**Six-axis industrial robot arm, 150 kg at 2.2 m**

**Who needs it and why**
- Car-body and metalworking plants that spot-weld and move heavy parts.
- Their lines are crowded, so the arm must take little floor and reach into body openings.

**What it must do**
- Carry 150 kg, with the load's centre up to 300 mm in front of the tool face.
- Reach 2.2 m from the base's turning axis to the wrist centre.
- Turn at least 150° each way on its base. The upper arm swings at least 220° about the elbow, to work low in front and fold back overhead.
- Speed: at least 80°/s on the three main axes and 100°/s on the wrist axes.
- Return to a taught spot within 0.2 mm.
- Know its position after 30 days without power.

**Limits**
- Mass: 1,100 kg at most.
- Floor area of the base with its connections: 1,150 × 850 mm at most.
- Wrist: no wider than 380 mm.
- Protection: IP54.

**What it must fit**
- Floor plates already in the plants: eight M24 on an 800 mm circle, 7.5° either side of each diagonal, with two locating sleeves of 45 mm.
- Tools to ISO 9409-1-160-11-M12.
- A separate control cabinet, 400 V three-phase and 24 V, plugged in at the back of the base.

**Volume and cost**
- 800 arms a year.
- Works cost: €30,000 an arm at most.
- Tooling for the whole arm: €400,000 at most.

**Maker**
- A heavy-machinery builder with its own foundry and machine shop.
- It cannot grind hardened gear teeth.
- It has no boring head for bearing seats over 100 mm.

## Design

## What the load does at full stretch

The lengths come first. The shoulder axis lies 320 mm in front of the base axis. The lower arm is 975 long, and the wrist centre lies 887 out and 200 up from the elbow: 320 + 975 + √(887² + 200²) = 2,204 mm. The tool face is 200 further on.

With everything level, the payload's centre is 2.384 m from the shoulder: 1,472 N × 2.384 m = 3,510 N m. The arm's own weight adds about 3,930 N m by my mass estimate, so the shoulder holds about 7,440 N m. That number governs the layout.

## Holding the shoulder, and where the motors go

| Choice | Alternative, at the brief's limits | Decision |
|---|---|---|
| Shoulder holding torque | A counterweight for half of it, at 0.5 m, weighs 3,720 / (9.81 × 0.5) = 758 kg. A gas spring fits, but adds pivots and a wearing part | A larger motor alone |
| Elbow drive | A parallel rod from the shoulder goes flat at 0° and 180°, so it cannot give 220° | Motor and reducer at the elbow. Their 69 kg cost 660 N m at the shoulder |
| Lower arm support | A fork needs a second bearing and occupies the place of a coaxial motor | One side, with the motor opposite |
| Wrist drives | Nested shafts and bevel gears fill the cable path and need hardened teeth | Motors 5 and 6 in the wrist |

The lower arm stands beside the shoulder, but the forearm returns to the plane of the base axis. The load therefore passes only 43 mm from the middle of the shoulder reducer's bearings.

## Six drives

I buy cycloidal reducers whose main bearings also carry the joints. This avoids large bearing sets and hardened teeth that the maker cannot grind. Gearing efficiency is taken as 0.8.

| Axis | Steady need, N m | Rated / peak, N m | Ratio | Motor rpm at full speed | Bearing's tilting moment, N m |
|---|---|---|---|---|---|
| 1 | acceleration only | 3,140 / 7,850 | 185 | 3,083 at 100°/s | 20,000 |
| 2 | 7,440 | 7,000 / 17,500 | 219 | 3,285 at 90°/s | 15,000 |
| 3 | about 3,000 | 3,720 / 9,300 | 219 | 3,285 at 90°/s | 7,000 |
| 4 | about 770 | 780 / 1,950 | 142 | 3,548 at 150°/s | 3,600 |
| 5 | about 770 | 780 / 1,950 | 164 | 3,280 at 120°/s | 2,150 |
| 6 | acceleration only | 410 / 1,025 | 105 | 3,325 at 190°/s | 1,650 |

The motors run to 4,000 rpm. Motor 2 gives 7,440 / (219 × 0.8) = 42 N m to hold the arm, of 50 at standstill. On axes 4 and 5 the payload alone asks 1,472 × 0.5 = 736 N m.

Loaded and stretched, the arm has about 1,950 kg m² about axis 1. Its peak torque gives 7,850 / 1,950 = 4 rad/s², so full speed takes under half a second. That start tilts the shoulder's bearings by about 6,500 N m and the elbow's by about 3,000. Reducer 4 is the forearm's only bearing. It carries 2,320 N m at rest and 3,480 at half a g, so it gets angular rollers. That is only 3% inside their 3,600, on estimated masses: the forearm must be weighed, and the controller must limit acceleration to suit, or reducer 4 must grow.

## Gears that need no grinding after hardening

Axes 1 and 4 need hollow centres for cables, so their motors stand aside and drive through spur gears. Motor 5 lies across the wrist housing, with its gear train under a side cover. This keeps the wrist narrow.

The gears are 42CrMo4, bought tempered to 30 HRC and finish-hobbed on the ground bore. No later quench distorts them. Backlash is 0.04 modules a mesh. On axis 1 that is 0.1 mm at the wheel's 137.5 mm radius, divided by 37 in the reducer: 0.04 mm at 2.2 m. Axes 4 and 5 share one pinion and one idler pattern, which saves set-ups.

## Iron near the floor, aluminium along the forearm

A kilogram 1.7 m from the shoulder costs 17 N m on an axis that has none to spare. The neck and wrist housing are therefore aluminium; the small tilt housing is iron. The lower arm is a hollow iron box with 10 mm walls. Beside its upper window about 3,400 N m acts on at least 250 cm³, or 14 MPa, against a yield of 320.

At 800 arms a year, sand patterns suit the tooling limit. Permanent moulds for castings of this size would put it at risk.

| Pieces | Material | Process, and what it asks |
|---|---|---|
| Base, frame, lower arm, elbow housing, gear case plate, tilt housing | Ductile iron | Sand cast with draft, and 3 mm of stock on machined faces; milled |
| Neck, wrist housing and covers, cable head, motor covers | Aluminium A356 | Sand cast and milled; wide washers under the large bolts |
| Spur gears; tool flange | 42CrMo4 | Gears turned and hobbed; flange turned and drilled |
| Hollow pivot, idler pins | C45 | Turned |
| Cable tubes, stop pin | S355 | Turned; tubes ground outside |
| Connection box, flat covers, brackets | S235; box lid DX51D | Laser cut, bent where needed; box welded |
| Cable straps | DC01 | Laser cut and formed |
| Cable reel | PA6 | Injection moulded |
| Gaskets | NBR, foam | Die cut |
| Circuit boards | FR4 | Etched and populated |

Large reducer seats, and the bearing seats of 125 and 150 mm, are milled and gauged, since the shop cannot bore them. Motors, brakes, resolvers, reducers, rolling bearings, seals, glands, sockets and stop pads are bought.

## Stopping an arm that runs away

The controller limits travel. Beyond it, axis 1 has a soft steel pin that meets a lug on the base at 171°. Axes 2, 3 and 5 have polyurethane pads 1.5° past their ranges. The pin and pads are crash parts, to be replaced after a blow. Axes 4 and 6 have no stops and rely on the controller.

The shoulder pad takes about 500 J. A full-speed overrun carries at least 1,700 J and destroys it; the stop must then be inspected. The elbow pad has 36 cm³ to the shoulder pad's 62.5, so it takes about 290 J; there the payload alone brings ½ × 150 × 1.409² × 1.57² = 367 J. Axis 5's pad takes about 96 J by volume; the payload brings ½ × 150 × 0.5² × 2.094² = 82 J and the motor's rotor about 40 J, so a full-speed overrun destroys that pad too. Axis 1's pin meets ½ × 1,950 × 1.745² = 2,970 J, and is not yet shown to take it. The loaded arm could break through and strike someone, so before release the stops of axes 1, 2, 3 and 5 must be made, and shown by test, to halt it from full speed with its rated load.

## Cables past five turning joints

Power and brake cores rise through a 90 mm tube in axis 1, loose in one conduit that swivels at the top. They twist 170° over 410 mm, or 415° a metre, so no core exceeds 4 mm². The bundle then loops beside the shoulder, runs up the lower arm under straps, and loops behind the elbow. Fine-stranded wires pass axis 4 through a second tube. At axis 5 they wind on a reel like a clock spring.

Each motor has a resolver read by a board in the base's connection box. A 2.6 Ah battery keeps the turn counters alive. Glands, gaskets and shaft seals close the arm.

## Building and servicing it

1. Press the cable tube into the base. Lower the frame, with reducer 1, over it and bolt it from below.
2. Fit the connection box, cable head, motor 1, reducer 2 and motor 2.
3. Bolt on the lower arm; its inner screws go in through the windows.
4. Add the elbow, built on a bench, then the neck.
5. Add the wrist. Its four bolts lie outside the gear case, so a long driver passes; axis 4 turns half round for the second pair.
6. Lay the harnesses, close the covers over each, leak-test the six gear rooms and fill them with oil.

Notches and gauge-pin holes set the zeros.

## Check against the brief

Two changes needed before release are not yet in the model: it still has the 7,000 N m reducer 2 with its seats, and the pads of axes 2, 3 and 5 that a full-speed overrun destroys. Axis 1's stop pin is still to be tested from full speed, and strengthened if it fails.

| Target | Verdict |
|---|---|
| 150 kg, 300 mm out | Missed for continuous holding at full stretch: 7,440 N m is 6% over reducer 2's mean rating. Before release, reducer 2 must give way to one of the same ratio rated for at least 8,200 N m, a tenth above this partly estimated load, with seats in the frame and lower arm to suit. Axis 3 is within rating: about 3,000 of 3,720 N m. Axes 4 and 5, at about 770 of 780, are not shown to be: the tilting parts must be weighed, and reducers 4 and 5 enlarged if these add over 780 − 736 = 44 N m |
| Reach 2.2 m | Met: 2,204 mm |
| Base ±150°, elbow 220° | Met: ±170° and 250° |
| 80 and 100°/s | Met by gearing: 90 and 120°/s at the slowest axes. Full speed with full load is to be tested |
| Return within 0.2 mm | To be tested |
| Position for 30 days | To be tested. At an estimated 0.5 mA the battery lasts 5,200 h |
| 1,100 kg | Design mass 900 kg; summed link estimates give about 960. Both are inside; to be weighed |
| Floor 1,150 × 850 mm | Met: about 1,000 × 755 over the feet and connection box, which leaves 150 for the plugs |
| Wrist 380 mm | Met: 338 over covers and oil plug |
| IP54 | To be tested |
| Floor plates, tool face, cabinet supply | Met: eight holes for M24 on 800 mm, 7.5° either side of the diagonals; eleven M12 and a 12 mm pin hole on 160 mm; 400 V and 24 V at the rear socket. The 45 mm sleeve bores are in the rear feet; the buyer has yet to confirm that place |
| €30,000; €400,000 tooling | Not costed; both sums are due before release. Sand patterns, no balancer, shared gears and unground teeth serve them |

Lifting at full reach, load and speed takes 7,440 × 1.57 / 0.8 = 14.6 kW from a 9 kW motor. That is allowable only for the length of a move, and stays open: motor 2's heating over the heaviest working cycle must be worked out, and a larger motor fitted if it runs too hot.

Trade-offs I accept:
- The M6 holes in the lower arm's strap pads leave as little as 0.2 mm under the drill point, and may break into the dry hollow.
- The diamond locating pins may have almost no interference. Blind holes on both sides keep them in place.

design.py (build123d, millimetres) builds the pieces and their assembly, and ends with product, the parts list, where each made piece names the folder of its shop programs. Its other words: bodies: what moves as one, the first standing still; joins: how the copies of a body hold; joints: a tree, each at 0 in the pose drawn; couples: gears, screws, belts and cables; order: each copy with the way it comes from, and how far; show: about six seconds of the product at work; stands: false if it is held, hung or bolted down; mounted: what a wall, door or bench holds; carries: the load of its use; yearly: how many are made in a year; spec: the ratings, loads, sizes and flows of such a product; drives: what moves each axis; tools: tool points with their payload; harnesses: wires and cables with their ends, holds and runs, cut to length; tolerances: datums, sizes and fits that matter, by piece. Part 1 of 4:

FILE: design.py
"""Six-axis industrial robot arm, 150 kg at 2.2 m."""

import math
from collections import defaultdict, namedtuple
from functools import cache
from itertools import count

from build123d import *


# ---------------------------------------------------------------- axes

SHOULDER_X, SHOULDER_Z = 320, 680
LOWER_ARM = 975
ELBOW_OFFSET = 200
FOREARM = 887
FLANGE_X = 200
POSE = {1: 0, 2: -41, 3: 30, 4: 0, 5: 0, 6: 0}
RANGE = {1: (-170, 170), 2: (-65, 140), 3: (-180, 70), 4: (-300, 300), 5: (-130, 130), 6: (-300, 300)}
SPEED = {1: 100, 2: 90, 3: 90, 4: 150, 5: 120, 6: 190}
PAYLOAD_KG = 150
OVERRUN = 1.5  # degrees from the end of a range to its stop

LINK = {"base": Location(), "frame": Rot(0, 0, POSE[1])}
LINK["lower arm"] = LINK["frame"] * Pos(SHOULDER_X, 0, SHOULDER_Z) * Rot(0, POSE[2], 0)
LINK["elbow"] = LINK["lower arm"] * Pos(0, 0, LOWER_ARM) * Rot(0, POSE[3], 0)
LINK["wrist"] = LINK["elbow"] * Pos(FOREARM, 0, ELBOW_OFFSET) * Rot(POSE[4], 0, 0)
LINK["tilt"] = LINK["wrist"] * Rot(0, POSE[5], 0)
LINK["flange"] = LINK["tilt"] * Rot(POSE[6], 0, 0)

# ---------------------------------------------------------------- shop standards

STOCK = 3  # left on a cast face that is machined
LEAD_IN = 0.8
GASKET_SHEET, GASKET = 1.5, 1.2  # flat rubber, free and squeezed
FOAM_SHEET, FOAM = 6, 4
PITCH = {3: 0.5, 4: 0.7, 5: 0.8, 6: 1, 8: 1.25, 10: 1.5, 12: 1.75, 16: 2, 24: 3}
FINE_PITCH = {12: 1.5}
CLEAR = {3: 3.4, 4: 4.5, 5: 5.5, 6: 6.6, 8: 9, 10: 11, 12: 13.5, 16: 17.5, 24: 30}
HEAD = {3: 5.5, 4: 7, 5: 8.5, 6: 10, 8: 13, 10: 16, 12: 18, 16: 24, 24: 36}  # ISO 4762
HEX_KEY = {3: 2.5, 4: 3, 5: 4, 6: 5, 8: 6, 10: 8, 12: 10, 16: 14, 24: 19}
CLINCH = {4: (5.4, 7.9, 2), 6: (8.7, 11, 4)}  # self-clinching nuts: hole, body, height
SINK = {4: 8, 5: 10, 6: 12, 8: 15, 10: 18, 12: 20, 16: 28}
CENTRE = ((0, 0),)
FACE_MILL = 63
WHOLE_FACE = 1100  # a facing cut that takes in all of a joint face
# At zero, a pair of notches lines up on axes 1, 4, 5 and 6, and a gauge pin passes two holes on axes 2 and 3
NOTCH, NOTCH_DEEP, GAUGE_PIN = 6, 3, 6
# A pilot or round dowel locates, and a diamond pin only clocks; on lands of an eighth of its diameter it bears an error in distance of four times its play
DIAMOND_LAND, DIAMOND_ANGLE = 1 / 8, 55
DOWEL, DOWEL_LONG, DOWEL_SUNK, DOWEL_POSITION = 10, 24, 12, 0.03  # the floors of two blind holes keep each pin in place

# ---------------------------------------------------------------- sketches and features


def facing(way, x=0, y=0, z=0):
    """The plane through a point that looks along "+X", "-Y" and so on."""
    normal = [int(way[0] + "1") * (axis == way[1]) for axis in "XYZ"]
    return Plane((x, y, z), x_dir=(0, 1, 0) if way[1] == "X" else (1, 0, 0), z_dir=normal)


def behind(plane, z=0):
    """The plane at height z above this one, looking the other way."""
    return Plane(plane.origin + plane.z_dir * z, x_dir=plane.x_dir, z_dir=-plane.z_dir)


def moved(plane, x=0, y=0, z=0, turn=0):
    return Plane(plane.location * Pos(x, y, z) * Rot(0, 0, turn))


def polar(radius, degrees):
    return radius * math.cos(math.radians(degrees)), radius * math.sin(math.radians(degrees))


def circle_of(number, diameter, start=0.0):
    return tuple(polar(diameter / 2, start + 360 * k / number) for k in range(number))


def corners(x, y):
    return (x / 2, y / 2), (-x / 2, y / 2), (-x / 2, -y / 2), (x / 2, -y / 2)


def both_sides(*points):
    """The points, and back again on the other side of the x axis."""
    return (*points, *((x, -y, *rest) for x, y, *rest in reversed(points) if y))


def outline(*points):
    """A face through corners (x, y), or (x, y, radius) where they are rounded."""
    runs = []
    for k, (x, y, *radius) in enumerate(points):
        here = Vector(x, y)
        if radius:
            a, b = ((Vector(*points[i % len(points)][:2]) - here).normalized() for i in (k - 1, k + 1))
            half = math.radians(a.get_angle(b)) / 2
            leg, crown = radius[0] / math.tan(half), radius[0] / math.sin(half) - radius[0]
            runs.append((here + a * leg, here + (a + b).normalized() * crown, here + b * leg))
        else:
            runs.append((here,))
    return closed(runs)


def hull(*circles):
    """The face inside a band round circles (x, y, radius), given anticlockwise."""
    pairs = zip(circles, (*circles[1:], circles[0]))
    normals = [math.degrees(math.atan2(b[1] - a[1], b[0] - a[0]) - math.acos((a[2] - b[2]) / math.dist(a[:2], b[:2]))) for a, b in pairs]
    runs = []
    for k, (x, y, radius) in enumerate(circles):
        sweep = (normals[k] - normals[k - 1]) % 360
        runs.append([Vector(x, y) + Vector(*polar(radius, normals[k - 1] + sweep * share)) for share in (0, 0.5, 1)])
    return closed(runs)


def closed(runs):
    """A face from corners and three-point arcs, joined by straight lines."""
    edges = []
    for run, following in zip(runs, (*runs[1:], runs[0])):
        edges += [Edge.make_three_point_arc(*run)] if len(run) == 3 else []
        edges.append(Edge.make_line(run[-1], following[0]))
    face = Face(Wire(edges))
    return face if face.normal_at().Z > 0 else -face


def oblong(length, width, radius=0, x=0, y=0):
    return outline(*((x + u, y + v, radius) if radius else (x + u, y + v) for u, v in corners(length, width)))


def hexagon(flats):
    return outline(*circle_of(6, flats / math.cos(math.radians(30))))


def disc(diameter, x=0, y=0):
    return Face(Wire.make_circle(diameter / 2, Plane((x, y, 0))))


def discs(diameter, spots):
    return [disc(diameter, *spot) for spot in spots]


def pad(plane, sketch, height, taper=0, mode=Mode.ADD):
    """Extrudes a sketch from a plane."""
    faces = sketch if isinstance(sketch, list) else sketch.faces()
    extrude([plane * face for face in faces], height, dir=plane.z_dir, taper=taper, mode=mode)


def pocket(plane, sketch, height, taper=0):
    pad(plane, sketch, height, taper, Mode.SUBTRACT)


def spin(plane, *profile, mode=Mode.ADD):
    """Revolves corners (radius, height) about the plane's normal."""
    revolve(Plane(plane.origin, x_dir=plane.x_dir, z_dir=-plane.y_dir) * outline(*profile), Axis(plane.origin, plane.z_dir), mode=mode)


def ring(inner, outer, low, high, edge=0.0, plane=Plane.XY, mode=Mode.ADD):
    """A plain ring or cylinder, with its edges chamfered."""
    a, b = inner / 2, outer / 2
    rim = ((b - edge, low), (b, low + edge), (b, high - edge), (b - edge, high)) if edge else ((b, low), (b, high))
    bore = ((a + edge, high), (a, high - edge), (a, low + edge), (a + edge, low)) if edge and a else ((a, high), (a, low))
    spin(plane, *rim, *bore, mode=mode)


def relieve(plane, d, high):
    """Makes a diamond pin of a round one: two lands are left, so that it bears along y and is free along x."""
    x = DIAMOND_LAND * d / 2
    tip = math.sqrt(d * d / 4 - x * x) + x * math.tan(math.radians(DIAMOND_ANGLE))
    waist = tip / math.tan(math.radians(DIAMOND_ANGLE))
    pocket(plane, disc(2 * d).cut(outline((waist, 0), (0, tip), (-waist, 0), (0, -tip))), high)


def blend(builder, radius):
    """Rounds the corners in which the last feature met the piece."""
    fillet(builder.edges(Select.NEW), radius)


# A machined feature stands on a plane that looks out of the metal.
Cut = namedtuple("Cut", "kind plane spots d depth more pitch", defaults=(0, 0))


def faced(plane, d=WHOLE_FACE, inner=0, spots=CENTRE, high=12):
    return Cut("face", plane, spots, d, high, inner)


def flat_faced(plane, length, width, x=0, y=0):
    """A rectangular flat, with the face mill's radius in its corners."""
    return Cut("flat", plane, ((x, y),), length, STOCK + 1, width)


def spot_faced(plane, spots, d, high=12):
    return Cut("spot", plane, spots, d, high)


def slotted(plane, width, length, high, spots=CENTRE):
    """An end mill's track along x; the plane is its floor."""
    return Cut("slot", plane, spots, width, high, length)


def rim_notch(plane, radius, long):
    """A zero notch across a rim, on the plane's x axis and down from it."""
    return slotted(moved(plane, radius - NOTCH_DEEP + NOTCH, 0, -long), NOTCH, NOTCH, long)


def bored(plane, d, depth, cored=None, spots=CENTRE):
    """An H7 seat with a lead-in, opened from a hole of the cored size."""
    return Cut("bore", plane, spots, d, depth, d - 2 * STOCK if cored is None else cored)


def drilled(plane, spots, d, depth):
    return Cut("drill", plane, spots, d, depth)


def reamed(plane, spots, d, depth, drilled_on=1):
    return Cut("ream", plane, spots, d, depth, depth + drilled_on)


def tapped(plane, spots, d, depth, through=0, pitches=PITCH):
    return Cut("tap", plane, spots, d, depth, through or depth + 2 * pitches[d], pitches[d])


def drill_size(cut):
    return round(cut.d - {"tap": cut.pitch, "ream": 0.5 if cut.d > 13 else 0.2}.get(cut.kind, 0), 1)


def cutter(cut):
    """The room that one hole or seat takes."""
    if cut.kind == "flat":
        return Solid.extrude(oblong(cut.d, cut.more, FACE_MILL / 2), (0, 0, cut.depth))
    if cut.kind == "slot":
        return Solid.extrude(hull((-cut.more / 2, 0, cut.d / 2), (cut.more / 2, 0, cut.d / 2)), (0, 0, cut.depth))
    r, depth, pilot = cut.d / 2, cut.depth, drill_size(cut) / 2
    point = 0.6 * pilot if cut.d <= 25 else 0  # 118 degree drills
    if cut.kind in ("face", "spot"):
        profile = (0, 0), (r, 0), (r, depth), (0, depth)
    elif cut.kind == "bore":
        profile = (0, -depth), (r, -depth), (r, -LEAD_IN), (r + LEAD_IN, 0), (0, 0)
    elif cut.kind == "drill":
        profile = (0, -depth - point), (r, -depth), (r, 1), (0, 1)
    else:
        profile = (0, -cut.more - point), (pilot, -cut.more), (pilot, -depth), (r, -depth), (r, 1), (0, 1)
    return Solid.revolve(Plane.XZ * outline(*dict.fromkeys(profile)), 360, Axis.Z)


def machine(*cuts):
    if cuts:
        add([cutter(cut).moved(place) for cut in cuts for place in places(cut.plane, cut.spots)], mode=Mode.SUBTRACT, clean=False)


def places(plane, spots=CENTRE, z=0):
    return [plane.location * Pos(x, y, z) for x, y in spots]


# ---------------------------------------------------------------- bought drives

# Servo motors: z = 0 is the flange's face
# Power at 3000 rpm; lasting torque at standstill; peak and brake torque
Rating = namedtuple("Rating", "kw torque peak brake")
Motor = namedtuple("Motor", "name rating side length flange pilot pitch screw shaft collar tip key end_screw bearing cover cover_screw sockets_z kg core", defaults=(None,))
Core = namedtuple("Core", "stator rotor rear head")  # the iron's two diameters, where the winding room ends, and the room for each end winding
LARGE = Motor("Large", Rating(5.5, 35, 75, 45), 176, 232, 16, 130, 142, 10, 24, 31, 60, 8, 8, (30, 62, 16), 12, 5, -205, 25, Core(164, 112, -144, 18))
LONG = LARGE._replace(name="Long", rating=Rating(9, 50, 125, 55), length=290, sockets_z=-258, kg=39, core=LARGE.core._replace(rear=-196))  # behind the shoulder
MEDIUM = Motor("Medium", Rating(2, 7.5, 19, 10), 130, 188, 12, 95, 102, 8, 16, 24, 43, 5, 6, (20, 47, 14), 10, 5, -165, 10)
SMALL = Motor("Small", Rating(1.2, 4.9, 12.5, 6), 86, 205, 9, 60, 70, 6, 12, 18, 29, 4, 5, (15, 32, 9), 8, 4, -84, 5.4, Core(70, 44, -141, 13))  # its tail swings inside the fork
MOTOR_PILOT_HIGH, MOTOR_RPM, TORQUE_PER_AMP = 4, 4000, 1.65
KEY_PROUD = {4: 1.5, 5: 2, 8: 3}  # DIN 6885
END_WASHER = {5: (5.5, 18, 2), 6: (6.6, 22, 2), 8: (9, 28, 3)}  # DIN 440

# Cycloidal reducers: z = 0 is the input side of the case's flange
# They bear 2.5 times the rated torque in starts and stops; the rated torque is the mean that gives their life
# Their main bearings are bought for a tilting moment, in Nm. Axis 4 has no other bearing, and takes angular rollers:
# forearm and payload, 300 out from the flange, put 2320 on it at rest and 3480 at half a g
Reducer = namedtuple("Reducer", "axis ratio rated moment od body back flange out hub plate race gears crank sun bore case_screw case_spots out_screw out_spots pilot dowel kg")
SHOULDER_BOLTS = both_sides(*(polar(145, a) for a in (9, 25, 76, 95, 114, 133, 152, 171)))
ELBOW_BOLTS = both_sides(*(polar(106, a) for a in (9, 27, 90, 106, 123, 139, 155, 172)))
POST_ANGLES = (46, 74, 166, 194, 286, 314)
TILT_BOLTS = tuple(polar(51, post + side) for post in (60, 180, 300) for side in (-22, 0, 22))
REDUCERS = {
    1: Reducer(1, 37, 3140, 20000, 452, 380, 40, 55, 67, 330, 30, 18, 16, 105, 120, 120.1, 12, circle_of(24, 424, 7.5), 16, circle_of(16, 280, 11.25), 200, (118, 12), 88),
    2: Reducer(2, 219, 7000, 15000, 416, 356, 50, 50, 110, 324, 34, 22, 20, 90, 44, 40, 12, circle_of(24, 390, 7.5), 16, SHOULDER_BOLTS, 100, (105, 12), 102),
    3: Reducer(3, 219, 3720, 7000, 296, 256, 40, 28, 95, 232, 26, 18, 20, 65, 44, 40, 10, circle_of(16, 279, 11.25), 12, ELBOW_BOLTS, 100, (75, 12), 44),
    4: Reducer(4, 33, 780, 3600, 232, 180, 32, 37, 39, 156, 20, 10, 9, 50, 60, 60.1, 10, circle_of(12, 208, 15), 10, circle_of(10, 112, 18), 80, (56, 8), 16),
    5: Reducer(5, 41, 780, 2150, 200, 160, 0, 16, 64, 140, 10, 8, 11, 38, 32, 25, 8, circle_of(12, 183, 15), 12, TILT_BOLTS, 50, (56, 8), 9.3),
    6: Reducer(6, 105, 410, 1650, 176, 132, 25, 27, 41, 116, 17, 8, 10, 32, 24, 22, 8, circle_of(12, 157, 15), 10, circle_of(8, 76, 22.5), 50, (50, 8), 6.3),
}
PILOT_HIGH, DOWEL_HIGH = 4, 7
CASE_1_BAND, CASE_2_HOLES = 22, (*circle_of(2, 396, -45), *circle_of(2, 396, -90))  # a smooth band under the ribs; holes for lifting pins
SPIGOT_PLAY = 0.04  # g6 in H7
BEARING_GRIP = 0.02  # the ring that turns is pressed: on m5, or into N7; the other slides into its seat
SEAL_GRIP = 0.2  # of a shaft seal's rubber jacket

# Spur gears: their flanks bear 480 MPa at rated torque and 760 at the peak, of 790 that the steel bears without end
Gear = namedtuple("Gear", "module teeth width bore key")
PINION_1, WHEEL_1 = Gear(2.5, 22, 30, LARGE.shaft, LARGE.key), Gear(2.5, 110, 25, REDUCERS[1].sun + SPIGOT_PLAY, 0)
WRIST_PINION, IDLER = Gear(2, 20, 20, MEDIUM.shaft, MEDIUM.key), Gear(2, 50, 18, 47 - BEARING_GRIP, 0)
WHEEL_4, WHEEL_5 = Gear(2, 86, 18, REDUCERS[4].sun + SPIGOT_PLAY, 0), Gear(2, 80, 18, LARGE.shaft, LARGE.key)
BACKLASH = 0.04  # of a mesh, in modules: 0.04 mm at full reach from axis 1, and a quarter of a minute of arc at the wrist
IDLER_BEARING = (20, 47, 14)  # 6204
IDLER_PIN_FOOT, IDLER_PIN_SUNK, IDLER_PIN_RISE = 28, 3, 6
# The bearing lies under the middle of the teeth, between a shoulder and a circlip in the hub
IDLER_SHOULDER, IDLER_HUB, IDLER_HUB_HIGH = (IDLER.width - IDLER_BEARING[2]) / 2, 62, 4
CIRCLIP_THICK, CIRCLIP_GROOVE, CIRCLIP_GROOVE_WIDE = 1.75, 49.5, 1.85  # DIN 472, for a bore of 47
IDLER_SHIM = (20, 28, 2)  # DIN 988

# Centre gears of the hollow reducers: the wheel is screwed to a flange, and the end runs in a ball bearing
Sleeve = namedtuple("Sleeve", "wheel bore flange seat end web screw spots bearing bearing_name")
SLEEVES = {
    1: Sleeve(WHEEL_1, 102, 162, 55, 103, 14, 8, circle_of(6, 142), (120, 150, 16), "6824"),
    4: Sleeve(WHEEL_4, 47, 96, 44, 75, 10, 6, circle_of(6, 80), (60, 78, 10), "6812"),
}
SLEEVE_FLOAT, SLEEVE_RELIEF = 0.3, 1  # behind the outer ring of that bearing, and further behind its turning ring
TUBES = {1: (90, 100, 228), 4: (39, 45, 148)}  # cable tubes: bore, outside, length
TUBE_SEALS = {1: (100, 120, 12), 4: (45, 62, 7)}  # DIN 3760
SEAL_LEAD, SEAL_LEAD_ANGLE = {1: 7, 4: 3.5}, 15  # DIN 3760: the nose of a tube is this much smaller, and slips under the lip


def mesh(a, b):
    return a.module * (a.teeth + b.teeth) / 2


# Where the drives sit, each in the link that carries its case
RING_Z, DECK_Z = 295, 410
PLATE_BACK, PLATE_FRONT, GEAR_CASE_X = 165, 187, 100
WRIST_HALF, REDUCER_5_PROUD = 125, 1
SEAT = {
    1: facing("-Z", z=RING_Z),
    2: moved(facing("-Y", SHOULDER_X, -20, SHOULDER_Z), turn=90),
    3: moved(facing("-Y", y=-65), turn=-90),
    4: facing("+X", PLATE_FRONT, 0, ELBOW_OFFSET),
    5: facing("+Y", y=-WRIST_HALF - REDUCER_5_PROUD),
    6: facing("+X", 129),
}
# The same planes in the link that carries the output
OUTPUT = {
    1: SEAT[1],
    2: Plane(Pos(-SHOULDER_X, 0, -SHOULDER_Z) * SEAT[2].location),
    3: Plane(Pos(0, 0, LOWER_ARM) * SEAT[3].location),
    4: Plane(Pos(-FOREARM, 0, -ELBOW_OFFSET) * SEAT[4].location),
    5: SEAT[5],
    6: SEAT[6],
}
IDLER_4_Y = mesh(WHEEL_4, IDLER)
IDLERS_5_X = (-mesh(WHEEL_5, IDLER), -mesh(WHEEL_5, IDLER) - mesh(IDLER, IDLER))
MOTOR_1_X = -mesh(WHEEL_1, PINION_1)
MOTOR_4_Y = IDLER_4_Y + mesh(IDLER, WRIST_PINION)
MOTOR_5_X = IDLERS_5_X[1] - mesh(IDLER, WRIST_PINION)
MOTORS = {1: LARGE, 2: LONG, 3: LARGE, 4: MEDIUM, 5: MEDIUM, 6: SMALL}
MOTOR_SEAT = {n: SEAT[n].offset(REDUCERS[n].gears - REDUCERS[n].back - MOTORS[n].tip - 1) for n in (2, 3, 6)}
MOTOR_SEAT |= {1: facing("-Z", MOTOR_1_X, 0, DECK_Z), 4: facing("+X", 97, MOTOR_4_Y, ELBOW_OFFSET), 5: facing("-Y", MOTOR_5_X, -102)}
SOCKETS_TURN = {1: -90, 2: 90, 3: 90, 4: 90, 5: 180, 6: 0}


def motor_seat(n, wall):
    m, plane = MOTORS[n], behind(MOTOR_SEAT[n])
    depth = 1.5 * m.screw + 3
    return [bored(plane, m.pilot, MOTOR_PILOT_HIGH + 1, pinion_way(m)), tapped(plane, corners(m.pitch, m.pitch), m.screw, depth if depth + 6 < wall else wall + 3)]


def pinion_way(m):
    return 3 * m.shaft


def sleeve_seats(n, plane, deep, cored):
    """For a centre gear: the bearing's seat, the relief under its inner ring, and the seal's bore, which ends this deep."""
    inner, outer, width = SLEEVES[n].bearing
    seat, relief = width + SLEEVE_FLOAT, width + SLEEVE_FLOAT + SLEEVE_RELIEF
    return [bored(plane, outer, seat, cored), spot_faced(plane.offset(-relief), CENTRE, (inner + outer) / 2 + 2, SLEEVE_RELIEF + 1), bored(plane.offset(-relief), TUBE_SEALS[n][1], deep - relief, cored)]


def idler_seats(plane, spots):
    return [bored(plane, IDLER_PIN_FOOT, IDLER_PIN_SUNK, 0, spots), tapped(plane.offset(-IDLER_PIN_SUNK), spots, 8, 14, through=16)]


def case_seat(n, thread):
    r = REDUCERS[n]
    return [bored(SEAT[n], r.body, r.back + 1), tapped(SEAT[n], r.case_spots, r.case_screw, thread)]


def output_seat(n, across, cored=0, drilled_on=1):
    """The face, pilot bore and dowel hole that take a reducer's carrier."""
    r, plane = REDUCERS[n], behind(OUTPUT[n], REDUCERS[n].out)
    return [faced(plane, across, cored), bored(plane, r.pilot, PILOT_HIGH + 1, cored), reamed(plane, ((r.dowel[0], 0),), r.dowel[1], DOWEL_HIGH + 1, drilled_on)]


OUTPUT_GRIP = {1: 42, 2: 42, 3: 45, 4: 24, 5: 53, 6: 11}


def output_bolts(n, sunk, washer=0):
    r = REDUCERS[n]
    return [
        drilled(behind(OUTPUT[n], r.out), r.out_spots, CLEAR[r.out_screw], OUTPUT_GRIP[n] + 4),
        spot_faced(OUTPUT[n].offset(r.out + OUTPUT_GRIP[n]), r.out_spots, max(SINK[r.out_screw], washer - 1) + 2, sunk),
    ]


PLUG, PLUG_LONG, PLUG_TAPPED = 12, 12, 15  # oil plugs M12x1.5


def plug_threads(plane, spots, through=0, depth=PLUG_TAPPED):
    return tapped(plane, spots, PLUG, depth, through, FINE_PITCH)


def oil_ports(plane, spots, wall):
    return [spot_faced(plane, spots, 24, 25), plug_threads(plane, spots, max(wall, 19))]


# End stops: a cast lug squeezes a polyurethane pad flat against another; two sunk screws only hold it there. The controller's limits and the brakes
# stop the arm short of them. They are crash parts, replaced after a blow: that of axis 2 takes about 500 J, the loaded arm at half speed
StopPad = namedtuple("StopPad", "length width thick screw")
STOP_PADS = {2: StopPad(50, 50, 25, 6), 3: StopPad(60, 30, 20, 5), 5: StopPad(40, 20, 15, 4)}
STOP_PAD_GRIP = 4


def stop_pad_spots(p):
    return circle_of(2, 0.6 * p.length)


def stop_pad_threads(n, planes):
    p = STOP_PADS[n]
    return [tapped(plane, stop_pad_spots(p), p.screw, 2 * p.screw + 2) for plane in planes]


def swung(plane, angle, x=0, z=0):
    """The plane, turned about y and then set at (x, z)."""
    return Plane(Pos(x, 0, z) * Rot(0, angle, 0) * plane.location)


# Cable straps: the bundle's diameter; a rubber liner and two M6 screws each
ARM_BUNDLE, FRAME_BUNDLE = 27, 31
STRAP_WIDE, STRAP_SHEET, STRAP_SPOTS = 22, 1.5, both_sides((0, 31))
LINER, LINER_LONG, LINER_SQUEEZE = 2.5, 28, 0.4


def strap_middle(bundle):
    return bundle / 2 + LINER - LINER_SQUEEZE / 2


# Glands to EN 62444: thread and its length, spanner size, height, the bundle that the seal closes on, and the socket for a conduit
Gland = namedtuple("Gland", "thread long flats high bundle socket", defaults=(0,))
GLAND_PITCH, GLAND_PLAY = {16: 1.5, 25: 1.5, 40: 1.5}, 0.5
GLAND_NUTS = {16: (19, 3), 25: (30, 3.5), 40: (46, 5)}  # spanner size and thickness
CONDUIT_BORE = 36
CONDUIT_GLAND = Gland(40, 15, 55, 40, 26.5, 48)
CONDUIT_SWIVEL = CONDUIT_GLAND._replace(bundle=35)
HEAD_GLANDS = {"left": Gland(40, 15, 46, 40, 32), "right": Gland(40, 15, 46, 40, 26.5)}
QUAD_GLANDS, EARTH_GLAND = {"left": Gland(25, 9, 29, 28, 9.5), "right": Gland(25, 9, 29, 28, 13)}, Gland(16, 8, 20, 24, 6)


def gland_seat(plane, gland, wall):
    return [spot_faced(plane, CENTRE, gland.flats + 12, STOCK + 1), drilled(plane, CENTRE, gland.thread + GLAND_PLAY, wall + 1)]


# ---------------------------------------------------------------- base

BASE_R, BASE_WALL, BASE_RIM_Z, BASE_TOP_Z, COLLAR_R = 341, 12, 180, 196, 207
COLLAR_Z = RING_Z - REDUCERS[1].out
FOOT_UNDER, FOOT_TOP, FOOT_HALF, FOOT_CORNER, FOOT_TIP, GUSSET = 24, 50, 132, 392, 534, 24
FOOT_ANGLES = (45, 135, 225, 315)
FLOOR_BOLTS = tuple(polar(400, a + side) for a in FOOT_ANGLES for side in (-7.5, 7.5))
FLOOR_SEAT = facing("+Z", z=FOOT_TOP - 2)
BASE_REAR, BASE_REAR_HALF, BASE_FLAT, BASE_LEDGE = -382, 213, 292, 70
TUNNEL_HALF, TUNNEL_TOP = 150, 150
STOP_LUG_1, STOP_LUG_1_LONG, STOP_LUG_1_WIDE, STOP_LUG_1_FLANK = facing("+Z", -287, 0, 272), 78, 45, 62
BASE_FLANGE, BASE_FLANGE_HALF = 18, 223
BASE_TOP_HOLES, BASE_RIM_HOLES = both_sides((-264, 144), (-264, 164)), both_sides(polar(314, 130))
BASE_EARTH = facing("-Z", BASE_REAR + 12, -53, TUNNEL_TOP + 2)  # bare iron for the earth lead
BASE_RIBS = [a for a in range(-135, 136, 10) if abs(a) > 20]
BOX_SCREWS = ((190, 75), (190, 160), (-190, 160), (-190, 75))
TUBE_1_Z, PILOT_FLOOR = COLLAR_Z - 32, facing("+Z", z=COLLAR_Z - PILOT_HIGH - 1)
OIL_DRAIN = facing("+Y", 0, COLLAR_R - 1, COLLAR_Z - 14)  # from a sump under the bore of reducer 1
BASE_CUTS = [
    faced(facing("-Z"), 190, spots=tuple(polar(400, a) for a in FOOT_ANGLES)),
    drilled(facing("-Z"), FLOOR_BOLTS, CLEAR[24], FOOT_TOP + 2),
    bored(facing("-Z"), 45, 18, CLEAR[24], (FLOOR_BOLTS[2], FLOOR_BOLTS[5])),  # for the foundation's locating sleeves
    spot_faced(FLOOR_SEAT, FLOOR_BOLTS, 50),
    tapped(facing("+Z", z=FOOT_TOP), tuple(polar(r, a) for a in FOOT_ANGLES for r in (450, 490)), 12, 30),
    *output_seat(1, 2 * COLLAR_R + 4, TUBES[1][0]),
    bored(PILOT_FLOOR, TUBES[1][1], PILOT_FLOOR.origin.Z - TUBE_1_Z, TUBES[1][0]),
    spot_faced(PILOT_FLOOR.offset(-12), ((0, 77),), 42, 21),
    plug_threads(OIL_DRAIN, CENTRE, 110, 14),
    *output_bolts(1, 8),
    tapped(facing("-X", BASE_REAR), tuple((y, -z) for y, z in BOX_SCREWS), 8, 15),
    slotted(STOP_LUG_1.offset(-STOP_LUG_1_FLANK), 16, STOP_LUG_1_LONG + 20, STOP_LUG_1_FLANK + 1, both_sides((0, STOP_LUG_1_WIDE / 2 + 8))),
    slotted(STOP_LUG_1.offset(-NOTCH_DEEP), NOTCH, STOP_LUG_1_LONG, NOTCH_DEEP + 1),
    tapped(facing("+Z", z=BASE_TOP_Z + 2), BASE_TOP_HOLES, 8, 22),
    tapped(facing("+Z", z=BASE_RIM_Z + 3), BASE_RIM_HOLES, 8, 18),
    spot_faced(BASE_EARTH, CENTRE, 20, STOCK),
    tapped(BASE_EARTH, CENTRE, 6, 14),
]


@cache
def base_foot():
    """A pointed foot on a pad, between two gussets; it looks along +x."""
    with BuildPart() as foot:
        pad(facing("+Z", z=FOOT_UNDER), outline(*both_sides((250, -FOOT_HALF), (FOOT_CORNER + 4, -FOOT_HALF, 14), (FOOT_TIP, 0, 20))), FOOT_TOP - FOOT_UNDER, 3)
        fillet(foot.edges().group_by(Axis.Z)[-1], 4)
        pad(facing("-Z", z=FOOT_UNDER), oblong(76, 176, 34, 398), FOOT_UNDER + STOCK, 8)
        for side in (1, -1):
            y = side * (FOOT_HALF - 7 - GUSSET / 2)
            loft([facing("+Z", z=z) * oblong(front - 250, thick, 7, (front + 250) / 2, y) for z, front, thick in ((40, FOOT_CORNER, GUSSET), (156, 348, GUSSET - 5), (174, 326, GUSSET - 7))], ruled=True)
    return foot.part


@cache
def base_rib():
    slope = math.degrees(math.atan2(BASE_TOP_Z - BASE_RIM_Z, BASE_R - 9 - COLLAR_R))
    with BuildPart() as rib:
        pad(Plane(Pos(COLLAR_R, 0, BASE_TOP_Z - 2) * Rot(0, slope, 0)), outline(*both_sides((7, -11), (104, -16))), 8, 20)
    return rib.part


@cache
def base_skin():
    with BuildPart() as base:
        spin(facing("+Z"), (0, 12), (BASE_R - 1, 12), (BASE_R, FOOT_UNDER), (BASE_R - 9, BASE_RIM_Z, 18), (COLLAR_R, BASE_TOP_Z, 6), (COLLAR_R - 1, COLLAR_Z + STOCK), (0, COLLAR_Z + STOCK))
        pocket(facing("-Y", y=200), outline((BASE_FLAT + 4, BASE_LEDGE, 14), (400, BASE_LEDGE - 6), (400, 220), (BASE_FLAT - 4, 220)), 400)
        add([Rot(0, 0, a) * base_foot() for a in FOOT_ANGLES])
        fillet(base.edges(Select.NEW).filter_by(lambda edge: edge.length > 90), 4)
        rear = [(FOOT_UNDER, BASE_REAR_HALF + 3), (BASE_TOP_Z - 6, BASE_REAR_HALF), (BASE_TOP_Z + 2, BASE_REAR_HALF - 8)]
        loft([facing("+Z", z=z) * outline(*both_sides((BASE_REAR, -half), (-205, -half), (-180, -90))) for z, half in rear], ruled=True)
        add([Rot(0, 0, a) * base_rib() for a in BASE_RIBS if abs(a) < 130])
        pad(facing("+X", BASE_REAR), outline((-BASE_FLANGE_HALF, FOOT_UNDER), (BASE_FLANGE_HALF, FOOT_UNDER), (BASE_FLANGE_HALF, BASE_TOP_Z + 2, 10), (-BASE_FLANGE_HALF, BASE_TOP_Z + 2, 10)), BASE_FLANGE)
        pad(STOP_LUG_1.offset(-92), oblong(STOP_LUG_1_LONG, STOP_LUG_1_WIDE + 12, 10), 92, 2)
    return base.part


@cache
def base_room():
    """The hollow under the base, with five ribs and the cable tunnel"""
    inner, rear, hub_z = BASE_R - BASE_WALL, BASE_REAR_HALF - 40, COLLAR_Z - OUTPUT_GRIP[1] - STOCK
    with BuildPart() as room:
        spin(facing("+Z"), (0, -40), (inner - 2, -40), (inner, 14), (inner - 8, BASE_RIM_Z - BASE_WALL, 14), (195, BASE_TOP_Z - BASE_WALL - 4, 20), (170, hub_z, 20), (TUBES[1][0] / 2, hub_z, 10), (TUBES[1][0] / 2, COLLAR_Z + 30), (0, COLLAR_Z + 30))
        pocket(facing("-Y", y=250), outline((BASE_FLAT - BASE_WALL, BASE_LEDGE - BASE_WALL, 20), (400, BASE_LEDGE - BASE_WALL - 6), (400, 220), (BASE_FLAT - BASE_WALL - 6, 220)), 500)
        pad(facing("+X", BASE_REAR + 24), outline((-rear, -40), (rear, -40), (rear, BASE_TOP_Z - BASE_WALL, 14), (-rear, BASE_TOP_Z - BASE_WALL, 14)), 135)
        pad(facing("+X", BASE_REAR - 30), outline((-TUNNEL_HALF, -40), (TUNNEL_HALF, -40), (TUNNEL_HALF, TUNNEL_TOP, 30), (-TUNNEL_HALF, TUNNEL_TOP, 30)), 70)
        pocket(facing("+Z", STOP_LUG_1.origin.X, 0, 136), oblong(20, 2 * rear + 20), 60)  # a rib takes the stop's blow to the side walls
        for angle in FOOT_ANGLES:
            pocket(Plane(Rot(0, 0, angle) * facing("-Y", y=7).location), outline((180, 195), (180, 160), (334, 40), (334, 195)), 14)
    return room.part


def make_base():
    with BuildPart() as base:
        add(base_skin())
        add(base_room(), mode=Mode.SUBTRACT)
        machine(*BASE_CUTS)
    return base.part


# ---------------------------------------------------------------- frame

RING_R, RING_TOP, TURRET_R, DECK_CAST, GEAR_ROOF = 238, 352, 202, 403, 382
DRUM_R, DRUM_FACE, DRUM_BACK, RECESS_R = 234, -90, 56, 212
CHEEK = ((114, 400, 52), (264, 490, 148), (SHOULDER_X, SHOULDER_Z, DRUM_R), (114, 580, 52))
# The soft pin bears the drive's peak; in a crash it bends before the castings yield, and is replaced
STOP_PIN_D, STOP_PIN_LONG, STOP_PIN_SUNK = 40, 200, 80
STOP_PIN_1 = facing("-Z", 274, 0, 336)
CALIBRATION_PAD = facing("+X", 572, 10, 735)
CALIBRATION_TOP, CALIBRATION_SCREWS = facing("+Z", 512, 10, 838), both_sides((0, 36))  # two screws keep the threads for a level clean
SHOULDER_PLUGS = (facing("+Y", SHOULDER_X, DRUM_BACK - 2, SHOULDER_Z), both_sides((0, 140)))
TURRET_PLUGS = (facing("+Z", z=DECK_CAST - 2), both_sides((-92, 128)))
ARM_BRACKET = moved(facing("+Z", -22, -140, DECK_Z), turn=-52)
MOTOR_BRACKET = moved(facing("+Z", -22, 140, DECK_Z), turn=90)
BRACKET_FOOT = both_sides((0, 16))
HEAD_PAD, HEAD_PAD_SCREWS = facing("-X", 58, 0, 467), circle_of(2, 70)  # carries the cable head
SLEEVE_1_SEAT, SEAL_1_DEEP = facing("-Z", z=GEAR_ROOF), 34
# The lower arm's stop lug: its flanks, and the middle of the pads that they meet
STOP_2_X, STOP_2_Y, STOP_2_R, STOP_2_HIGH = (-50, 10), -106, 266, 54
SHOULDER_STOPS = [
    swung(facing(way, x + side * STOP_PADS[2].thick, STOP_2_Y, STOP_2_R), end + side * OVERRUN, SHOULDER_X, SHOULDER_Z)
    for way, side, x, end in zip(("+X", "-X"), (-1, 1), STOP_2_X, RANGE[2])
]
ZERO_1_FLANK, ZERO_1_HIGH = 4, 16  # a gauge blade that lies in the notch of the base's lug slides into this one at zero
ZERO_2_Y, ZERO_2_R, ZERO_2_THICK = -77, 245, 26
SIDE_SPOTS = tuple(spot for spot in REDUCERS[1].case_spots if abs(spot[1]) > 150)  # drilled through
DRUM_SPOTS = tuple(REDUCERS[2].case_spots[k] for k in (1, 4, 14, 17, 22))  # drilled through to hold the casting on the mill
FRAME_CUTS = [
    faced(SEAT[1], 460, REDUCERS[1].body - 10),
    bored(SEAT[1], REDUCERS[1].body, REDUCERS[1].back + 1),
    tapped(SEAT[1], SIDE_SPOTS, 12, 28, through=68),
    tapped(SEAT[1], tuple(spot for spot in REDUCERS[1].case_spots if spot not in SIDE_SPOTS), 12, 28),
    *sleeve_seats(1, SLEEVE_1_SEAT, SEAL_1_DEEP, 108),
    rim_notch(moved(SEAT[1], turn=180), RING_R - ZERO_1_FLANK, ZERO_1_HIGH),
    faced(STOP_PIN_1, 62),
    drilled(STOP_PIN_1, CENTRE, STOP_PIN_D, STOP_PIN_SUNK),
    tapped(STOP_PIN_1.offset(-STOP_PIN_SUNK), CENTRE, 12, 22),
    flat_faced(behind(MOTOR_SEAT[1]), 192, 196, -3),
    *motor_seat(1, 60),
    *(cut for plane in (ARM_BRACKET, MOTOR_BRACKET) for cut in (faced(plane, 63), tapped(plane, BRACKET_FOOT, 8, 15))),
    *oil_ports(*TURRET_PLUGS, 24),
    tapped(HEAD_PAD, HEAD_PAD_SCREWS, 8, 18),
    faced(SEAT[2], REDUCERS[2].od + 4, REDUCERS[2].body - 10),
    bored(SEAT[2], REDUCERS[2].body, REDUCERS[2].back + 1),
    tapped(SEAT[2], DRUM_SPOTS, 12, 24, through=82),
    tapped(SEAT[2], tuple(spot for spot in REDUCERS[2].case_spots if spot not in DRUM_SPOTS), 12, 24),
    flat_faced(behind(MOTOR_SEAT[2]), 200, 200),
    *motor_seat(2, 38),
    *oil_ports(*SHOULDER_PLUGS, 26),
    tapped(CALIBRATION_PAD, corners(74, 62), 5, 10),
    tapped(CALIBRATION_TOP, CALIBRATION_SCREWS, 6, 12),
    *stop_pad_threads(2, SHOULDER_STOPS),
    reamed(facing("-Y", SHOULDER_X, ZERO_2_Y, SHOULDER_Z + ZERO_2_R), CENTRE, GAUGE_PIN, ZERO_2_THICK + 1),
]


@cache
def frame_cheek():
    """The shoulder drum with its skirt."""
    with BuildPart() as cheek:
        side = [facing("-Y", y=y) * hull(*((x, z, r - abs(y) / 40) for x, z, r in CHEEK)) for y in (DRUM_FACE, 0, DRUM_BACK)]
        loft(side, ruled=True)
        fillet(cheek.edges().group_by(Axis.Y)[0], 12)
        fillet(cheek.edges().group_by(Axis.Y)[-1], 48)
    return cheek.part


@cache
def frame_buttress():
    """The cone that spreads the shoulder's load over the turret, in front of the cables."""
    with BuildPart() as buttress:
        spin(moved(facing("+Z"), turn=180), (74, 380), (TURRET_R - 3, 380), (TURRET_R - 3, 398), (104, 630, 14), (74, 630))
        pad(facing("+Z", z=370), outline(*both_sides((48, -220), (260, -220)), (36, 0)), 300, mode=Mode.INTERSECT)
    return buttress.part


@cache
def frame_skin():
    with BuildPart() as frame:
        spin(
            facing("+Z"),
            *((0, RING_Z - STOCK), (228, RING_Z - STOCK), (229, RING_Z + 1), (RING_R, RING_Z + 2), (RING_R, RING_TOP, 6), (TURRET_R + 1, RING_TOP + 4, 3)),
            *((TURRET_R, DECK_CAST, 14), (70, DECK_CAST), (69, DECK_Z + 13, 3), (0, DECK_Z + 13)),
        )
        add(frame_cheek())
        add(frame_buttress())
        loft([facing("+Z", z=z) * oblong(long, 186, 26, -74 - long / 2) for z, long in ((340, 130), (372, 186), (DECK_Z + STOCK, 186))], ruled=True)  # pinion case
        blend(frame, 3)
        pad(facing("+Y", SHOULDER_X, 40, SHOULDER_Z), oblong(196, 196, 30), MOTOR_SEAT[2].origin.Y + STOCK - 40, 8)
        blend(frame, 8)
        for plane in (ARM_BRACKET, MOTOR_BRACKET):
            spin(plane, (0, -15), (33, -15), (30, STOCK), (0, STOCK))
            blend(frame, 6)
        pad(behind(HEAD_PAD), oblong(96, 44, 5), 22)
        spin(STOP_PIN_1, (0, -40), (34, -40), (29, STOCK), (0, STOCK))
        for plane, side, heel in zip(SHOULDER_STOPS, (1, -1), (-75, -46)):  # wedges behind the stop pads
            tip, half = side * STOP_2_HIGH / 2, STOP_PADS[2].length / 2
            section = Plane(plane.origin - plane.x_dir * half, x_dir=plane.y_dir, z_dir=plane.x_dir)
            pad(section, outline((tip, 0, 2), (tip, -18, 12), (side * (heel + 26), -98, 10), (side * heel, -98, 10), (-side * 46, 0, 4)), 110)
        pad(facing("-Y", y=60), outline((480, 686), (CALIBRATION_PAD.origin.X, 686, 6), (CALIBRATION_PAD.origin.X, 786, 8), (528, CALIBRATION_TOP.origin.Z, 10), (430, CALIBRATION_TOP.origin.Z)), 100)
        blend(frame, 3)
        pocket(moved(CALIBRATION_PAD, 0, 114, -42), oblong(76, 100, 34), 44, -3)
        pad(facing("+Z", SHOULDER_X, ZERO_2_Y + ZERO_2_THICK / 2, SHOULDER_Z + RECESS_R + GAUGE_PIN), oblong(30, ZERO_2_THICK, 5), ZERO_2_R - RECESS_R)
        blend(frame, 4)
        pad(moved(facing("+Z", z=RING_TOP - 10), turn=225), oblong(36, 26, 6, RING_R - 8), 12)  # ear
    return frame.part


@cache
def frame_gear_room():
    """Oil room of axis 1"""
    r = REDUCERS[1].body / 2 - STOCK
    bearing_r, bearing_top = SLEEVES[1].bearing[1] / 2 - STOCK, GEAR_ROOF + SLEEVES[1].bearing[2]
    with BuildPart() as room:
        spin(facing("+Z"), (0, 270), (r, 270), (r, 342), (r - 9, GEAR_ROOF, 12), (bearing_r, GEAR_ROOF), (bearing_r, bearing_top - STOCK), (54, bearing_top - STOCK), (54, 440), (0, 440))
        spin(facing("+Z", MOTOR_1_X), (0, 337), (pinion_way(LARGE) / 2, 337, 6), (pinion_way(LARGE) / 2, 440), (0, 440))
    return room.part


@cache
def frame_shoulder_room():
    """Recess and oil room of axis 2."""
    r, floor = REDUCERS[2].body / 2 - STOCK, -REDUCERS[2].back - 6
    with BuildPart() as room:
        spin(SEAT[2], (0, 94), (RECESS_R, 94), (RECESS_R + 2, 69), (RECESS_R, STOCK), (r, STOCK), (r, floor, 4), (pinion_way(LARGE) / 2, floor), (pinion_way(LARGE) / 2, -120), (0, -120))
    return room.part


@cache
def frame_skirt_room():
    """Pocket in the back of the skirt, which runs on into the buttress"""
    with BuildPart() as room:
        spin(moved(facing("+Z"), turn=180), (92, 406, 8), (176, 406, 8), (108, 570, 5), (92, 570, 5))
        pad(facing("+Z", z=400), oblong(200, 400, 0, 166), 200, mode=Mode.INTERSECT)
        pad(facing("-Y", y=90), outline((86, 404, 10), (212, 404, 10), (222, 372, 10), (314, 372, 20), (406, 452), (150, 600), (86, 590, 16)), 90 - DRUM_FACE - 18)
        pocket(behind(STOP_PIN_1), oblong(72, 150, 34, 0, -39), 150)  # the stop pin's boss runs on to the face and the drum
        spin(SEAT[2], (0, 100), (RECESS_R + 16, 100), (RECESS_R + 16, -4, 10), (RECESS_R, -30, 10), (RECESS_R, -130), (0, -130), mode=Mode.SUBTRACT)
    return room.part


def make_frame():
    with BuildPart() as frame:
        add(frame_skin())
        add([frame_gear_room(), frame_shoulder_room(), frame_skirt_room()], mode=Mode.SUBTRACT)
        machine(*FRAME_CUTS)
    return frame.part


# Cable head: a closed pot over axis 1, in which the loose cores that rise through its floor enter their jackets
HEAD_FLOOR, HEAD_RIM = facing("-Z", z=491), facing("+Z", z=570)
HEAD_LONG, HEAD_WIDE, HEAD_WALL, HEAD_STOCK, HEAD_DRAFT = 2 * HEAD_PAD.origin.X, 84, 8, 2, 1.1
HEAD_FOOT_THICK, HEAD_FOOT_HIGH = 12, 36
HEAD_OUTLETS = {side: moved(facing(way, -16, y, 535), turn=30) for side, way, y in (("left", "+Y", HEAD_WIDE / 2), ("right", "-Y", -HEAD_WIDE / 2))}
HEAD_LID_SIZE, HEAD_OPENING = (HEAD_LONG + 2, HEAD_WIDE + 7, 12), (HEAD_LONG - 22, HEAD_WIDE - 2 * HEAD_WALL, 6)
HEAD_LID_SCREWS = (*circle_of(2, HEAD_LONG - 11), *circle_of(2, HEAD_WIDE - 5, 90))
HEAD_CUTS = [
    flat_faced(HEAD_RIM, HEAD_LONG + 34, HEAD_WIDE + 34),
    tapped(HEAD_RIM, HEAD_LID_SCREWS, 4, 9),
    flat_faced(behind(HEAD_PAD), HEAD_WIDE + 34, 160, 0, 42),
    drilled(behind(HEAD_PAD), HEAD_PAD_SCREWS, CLEAR[8], HEAD_FOOT_THICK + 4),
    spot_faced(HEAD_PAD.offset(HEAD_FOOT_THICK), HEAD_PAD_SCREWS, SINK[8], 4),
    *gland_seat(HEAD_FLOOR, CONDUIT_SWIVEL, HEAD_WALL),
    *(cut for side, plane in HEAD_OUTLETS.items() for cut in gland_seat(plane, HEAD_GLANDS[side], HEAD_WALL)),
]


@cache
def cable_head_skin():
    top, under = behind(HEAD_RIM, HEAD_STOCK), HEAD_FLOOR.offset(HEAD_STOCK)
    foot = HEAD_LONG / 2 - HEAD_FOOT_THICK - HEAD_STOCK
    with BuildPart() as head:
        pad(top, oblong(HEAD_LONG + 7, HEAD_WIDE + 7, 12), top.origin.Z - under.origin.Z + HEAD_FOOT_HIGH, HEAD_DRAFT)
        pocket(under, oblong(2 * HEAD_LONG, 2 * HEAD_WIDE, 0, foot - HEAD_LONG), HEAD_FOOT_HIGH + 1, -HEAD_DRAFT)
        fillet(head.edges().filter_by(Axis.Y).sort_by_distance((foot, 0, under.origin.Z))[0], 5)
    return head.part


def cable_head_room():
    with BuildPart() as room:
        pad(behind(HEAD_FLOOR, -HEAD_WALL), oblong(*HEAD_OPENING), HEAD_RIM.origin.Z + HEAD_STOCK - HEAD_FLOOR.origin.Z - HEAD_WALL)
        fillet(room.edges().group_by(Axis.Z)[0], 4)
    return room.part


def make_cable_head():
    with BuildPart() as head:
        add(cable_head_skin())
        add(cable_head_room(), mode=Mode.SUBTRACT)
        machine(*HEAD_CUTS)
    return head.part


# ---------------------------------------------------------------- lower arm

# Sections: height, half width, inner face, top of the flank, half width of the crown, top of the crown
ARM_ROWS = (
    (0, 121, -134, -212, 84, -262),
    (45, 159, -134, -219, 86, -267),
    (150, 159, -136, -228, 88, -281),
    (300, 149, -140, -246, 88, -298),
    (480, 127, -152, -262, 86, -310),
    (700, 110, -164, -278, 76, -312),
    (850, 103, -165, -276, 68, -306),
    (LOWER_ARM, 91, -165, -262, 58, -292),
)
ARM_WALL = 10
SHOULDER_FLANGE_R, ELBOW_FLANGE_R = 168, 125
ARM_WINDOWS = ((128, 168, 76), (888, 136, 66))  # height, width, length
ARM_STRAPS = [moved(facing("-Y", 0, y, z), turn=90) for y, z in ((-294, 222), (-310, 822))]
ARM_BOSSES = [(facing("-Y", 0, y, z), ((-55, 0), (55, 0))) for y, z in ((-300, 279), (-314, 675))]
ARM_DAMPER = facing("+X", 130, -200, 497)
BOLT_SCOOPS, BOLT_SCOOP_D = (OUTPUT[2].offset(REDUCERS[2].out + 30), both_sides((22, 160.5))), 82
ARM_DRAIN, ARM_DRAIN_SIZE = swung(facing("-Z", 0, -218, -70), -16), (34, 20, 9)
# A block under the elbow carries both pads of axis 3; their faces lie on rays from the axis
STOP_3_ANGLE, STOP_3_Y, STOP_3_R = 150, -143, 194
ELBOW_STOPS = [moved(swung(facing(way, side * STOP_PADS[3].thick, STOP_3_Y, STOP_3_R), side * STOP_3_ANGLE, 0, LOWER_ARM), turn=90) for way, side in (("+X", -1), ("-X", 1))]
STOP_LUG_2 = facing("+Y", 0, STOP_2_Y + STOP_PADS[2].length / 2, STOP_2_R)
ZERO_3_R = 172
STOP_BLOCK = facing("+Y", 0, STOP_3_Y + STOP_PADS[3].width / 2, LOWER_ARM - ZERO_3_R)


def clamp_recesses(n):
    """The bolt holes outside the beam sink the clamp screws while the flange is faced; at the elbow they are widened for it"""
    return drilled(behind(OUTPUT[n], REDUCERS[n].out), tuple(spot for spot in REDUCERS[n].out_spots if spot[0] < 10), CLEAR[16], 8)

LOWER_ARM_CUTS = [
    *output_seat(2, 2 * SHOULDER_FLANGE_R + 4, drilled_on=0),
    *output_bolts(2, STOCK),
    *output_seat(3, 2 * ELBOW_FLANGE_R + 4, drilled_on=0),
    *output_bolts(3, STOCK),
    clamp_recesses(3),
    *stop_pad_threads(3, ELBOW_STOPS),
    reamed(STOP_LUG_2, ((0, STOP_2_R - ZERO_2_R),), GAUGE_PIN, 16, drilled_on=0),
    reamed(STOP_BLOCK, CENTRE, GAUGE_PIN, 16, drilled_on=0),
    *(cut for plane in ARM_STRAPS for cut in (faced(plane, 100), tapped(plane, STRAP_SPOTS, 6, 12))),
    *(cut for boss in ARM_BOSSES for cut in (spot_faced(*boss, 30), tapped(*boss, 12, 28))),
    tapped(ARM_DAMPER, CENTRE, 8, 15),
]


def arm_section(z, half, inner, flank, crown, top, wall=0, side=False):
    """A flat back, two flanks, two chamfers and a low crown."""
    radius = 16 - wall / 2
    points = [(half - wall, inner - wall, radius), (half - wall - 3, flank + wall / 2, radius + 6), (crown - wall / 2, top + 9 + wall, radius + 14)]
    face = outline(*points, (0, top - 2 + wall, 150), *((-x, y, r) for x, y, r in reversed(points)))
    return facing("+Z", z=z) * (face.split(Plane.YZ) if side else face)


def eased(rows, z):
    """The row at z, on a curve through the rows that never overshoots and ends level."""
    k = max(i for i, row in enumerate(rows[:-1]) if row[0] <= z)
    span = rows[k + 1][0] - rows[k][0]
    t = (z - rows[k][0]) / span

    def slope(i, column):
        if i in (0, len(rows) - 1):
            return 0
        p, q = ((rows[j + 1][column] - rows[j][column]) / (rows[j + 1][0] - rows[j][0]) for j in (i - 1, i))
        return 2 * p * q / (p + q) if p * q > 0 else 0

    blend_in, ease_a, ease_b = t * t * (3 - 2 * t), t * (1 - t) ** 2 * span, t * t * (t - 1) * span
    return z, *(rows[k][c] + blend_in * (rows[k + 1][c] - rows[k][c]) + ease_a * slope(k, c) + ease_b * slope(k + 1, c) for c in range(1, len(rows[0])))


@cache
def arm_beam(wall=0):
    with BuildPart() as beam:
        for heights in (range(0, 76, 15), range(75, LOWER_ARM + 1, 100)):
            loft([arm_section(*eased(ARM_ROWS, z), wall) for z in heights])
        for row, way in ((ARM_ROWS[0], 1), (ARM_ROWS[-1], -1)):
            revolve(arm_section(*row, wall, side=True), Axis((0, 0, row[0]), (0, way, 0)), 180)
    return beam.part


@cache
def lower_arm_skin():
    with BuildPart() as arm:
        add(arm_beam())
        pocket(BOLT_SCOOPS[0], discs(BOLT_SCOOP_D, BOLT_SCOOPS[1]), 120)
        for n, radius in ((2, SHOULDER_FLANGE_R), (3, ELBOW_FLANGE_R)):
            spin(OUTPUT[n].offset(REDUCERS[n].out), (0, -STOCK), (radius + 1, -STOCK), (radius, OUTPUT_GRIP[n] + 1.6, 4), (0, OUTPUT_GRIP[n] + 1.6))
        for plane in ARM_STRAPS:
            pad(plane.offset(-16), oblong(36, 94, 10), 16 + STOCK, 10)
        for plane, spots in ARM_BOSSES:
            pad(plane.offset(-18), discs(34, spots), 18 + STOCK, 10)
            blend(arm, 4)
        ends = [moved(plane, along * (STOP_PADS[3].length / 2 + 4)).origin for plane in ELBOW_STOPS for along in (1, -1)]
        pad(facing("-Y", y=STOP_BLOCK.origin.Y), outline(*((end.X, end.Z, 3) for end in ends)), 45)
        rear, front = STOP_2_X
        pad(behind(STOP_LUG_2), oblong(front - rear, STOP_2_HIGH, 3, (rear + front) / 2), 64)
        pad(ARM_DAMPER.offset(-22), oblong(66, 78, 12), 22, 12)
        blend(arm, 2)
    return arm.part


@cache
def lower_arm_room():
    with BuildPart() as room:
        add(arm_beam(ARM_WALL))
        for n, radius in ((2, SHOULDER_FLANGE_R), (3, ELBOW_FLANGE_R)):  # the flanges run on inside
            grip = OUTPUT_GRIP[n] + 2
            spin(OUTPUT[n].offset(REDUCERS[n].out), (0, 0), (radius + 20, 0), (radius, grip, 8), (radius - 42, grip, 6), (radius - 56, 22, 10), (0, 22), mode=Mode.SUBTRACT)
        pocket(BOLT_SCOOPS[0].offset(-ARM_WALL), discs(BOLT_SCOOP_D + 2 * ARM_WALL + 4, BOLT_SCOOPS[1]), 140)
        pocket(facing("-Y", 0, -136, STOP_2_R), oblong(320, 20), 76)  # a rib takes the stop's blow to the flanks
        for plane, spots in ARM_BOSSES:
            pocket(behind(plane), discs(34, spots), 30, 6)
        for z, width, length in ARM_WINDOWS:
            pad(facing("-Y", 0, -225, z), oblong(width, length, length / 2 - 3), 110)
        pad(ARM_DRAIN, oblong(*ARM_DRAIN_SIZE), 70)
    return room.part


def make_lower_arm():
    with BuildPart() as arm:
        add(lower_arm_skin())
        add(lower_arm_room(), mode=Mode.SUBTRACT)
        machine(*LOWER_ARM_CUTS)
    return arm.part


# ---------------------------------------------------------------- elbow housing

ELBOW_REAR, ELBOW_TOP, BARREL_R, ELBOW_DRUM_R, ELBOW_WALL = -240, 314, 124, 150, 9
# Sections: x, width, underside, top, corner radius
BARREL_ROWS = ((ELBOW_REAR - STOCK, 212, 102, 296, 62), (-135, 230, 97, 306, 76), (-20, 236, 96, 309, 88), (GEAR_CASE_X + 5, 232, 96, 309, 100))
GEAR_CASE = facing("+X", GEAR_CASE_X, 0, ELBOW_OFFSET)
GEAR_FLOOR = 20
PLATE_FACE = GEAR_CASE.offset(PLATE_BACK - GEAR_CASE_X)
PLATE_THROUGH = both_sides((180, 82))  # these hold the casting on the mill
PLATE_BLIND = both_sides((258, 62), *(polar(109, a) for a in (60, 90, 120, 150)), (-109, 0))
PLATE_SCREWS = PLATE_THROUGH + PLATE_BLIND
PLATE_DOWELS = both_sides((118, 90))
REAR_COVER = facing("-X", ELBOW_REAR, 0, ELBOW_OFFSET)
REAR_COVER_SIZE, REAR_OPENING = (204, 186, 60), (160, 142, 44)
REAR_COVER_SCREWS = both_sides((91, 34), (36, 82), (-36, 82), (-91, 34))
COVER_EARTH = moved(REAR_COVER, 44, 30, GASKET)  # the rear cover's earth stud
TOP_COVER = facing("+Z", -62, 0, ELBOW_TOP - 2)
TOP_COVER_SIZE, TOP_OPENING = (160, 120, 20), (116, 80, 20)
TOP_COVER_SCREWS = corners(134, 94)
ELBOW_STRAP = moved(facing("+Z", 60, -24, ELBOW_TOP + 6), turn=78)
LAMP_SEAT = facing("+Z", -208, -64, ELBOW_TOP - 8)
ELBOW_PLUGS = (facing("+Y", y=2), ((-108, 0), (0, 108)))
GEAR_CASE_PLUGS = (SEAT[4], both_sides((150, 36)))
SOCKET_PAD, ELBOW_SOCKETS = facing("+Y", -176, 116, ELBOW_OFFSET), {"power": (-22, 0), "signal": (22, 0)}  # behind motor 4
ROUND_SOCKET_HOLE, ROUND_SOCKET_SCREWS = 25, corners(24.6, 24.6)  # MIL-DTL-26482 flange, shell size 16
SOCKET_CUTS = [
    spot_faced(SOCKET_PAD, tuple(ELBOW_SOCKETS.values()), 42, STOCK + 1),
    drilled(SOCKET_PAD, tuple(ELBOW_SOCKETS.values()), ROUND_SOCKET_HOLE, 18),
    tapped(SOCKET_PAD, tuple((x + u, y + v) for x, y in ELBOW_SOCKETS.values() for u, v in ROUND_SOCKET_SCREWS), 3, 6),
]
STOP_LUG_ANGLES, STOP_LUG_R = (90 + RANGE[3][1] + OVERRUN - STOP_3_ANGLE, 90 + RANGE[3][0] - OVERRUN + STOP_3_ANGLE), 226
ZERO_3, ZERO_3_THICK = facing("-Y", 0, -62, -ZERO_3_R), 20
SLEEVE_4_SEAT, SEAL_4_DEEP = GEAR_CASE.offset(22), 19
ELBOW_CUTS = [
    faced(SEAT[3], REDUCERS[3].od + 8, REDUCERS[3].body - 10),
    *case_seat(3, 20),
    reamed(ZERO_3, CENTRE, GAUGE_PIN, ZERO_3_THICK + 1),
    flat_faced(behind(MOTOR_SEAT[3]), 188, 210),
    *motor_seat(3, 36),
    *oil_ports(*ELBOW_PLUGS, 26),
    flat_faced(PLATE_FACE, 416, 2 * BARREL_R + 2, 79),
    tapped(PLATE_FACE, PLATE_BLIND, 10, 22),
    tapped(PLATE_FACE, PLATE_THROUGH, 10, 22, through=65),
    reamed(PLATE_FACE, PLATE_DOWELS, DOWEL, DOWEL_SUNK),
    spot_faced(GEAR_CASE.offset(GEAR_FLOOR), ((IDLER_4_Y, 0),), 36),
    *idler_seats(GEAR_CASE.offset(GEAR_FLOOR), ((IDLER_4_Y, 0),)),
    *sleeve_seats(4, SLEEVE_4_SEAT, SEAL_4_DEEP, 52),
    flat_faced(behind(MOTOR_SEAT[4]), 144, 144),
    *motor_seat(4, 25),
    flat_faced(REAR_COVER, 216, 198),
    tapped(REAR_COVER, REAR_COVER_SCREWS, 6, 13),
    flat_faced(TOP_COVER, 164, 170),
    tapped(TOP_COVER, TOP_COVER_SCREWS, 6, 13),
    tapped(ELBOW_STRAP, STRAP_SPOTS, 6, 12),
    spot_faced(LAMP_SEAT, CENTRE, 50),
    tapped(LAMP_SEAT, CENTRE, 16, 16, through=50),
    *SOCKET_CUTS,
]


def gear_case_outline(more=0):
    return hull((0, 0, BARREL_R + more), (MOTOR_4_Y + 40, -56, 36 + more), (MOTOR_4_Y + 40, 56, 36 + more))
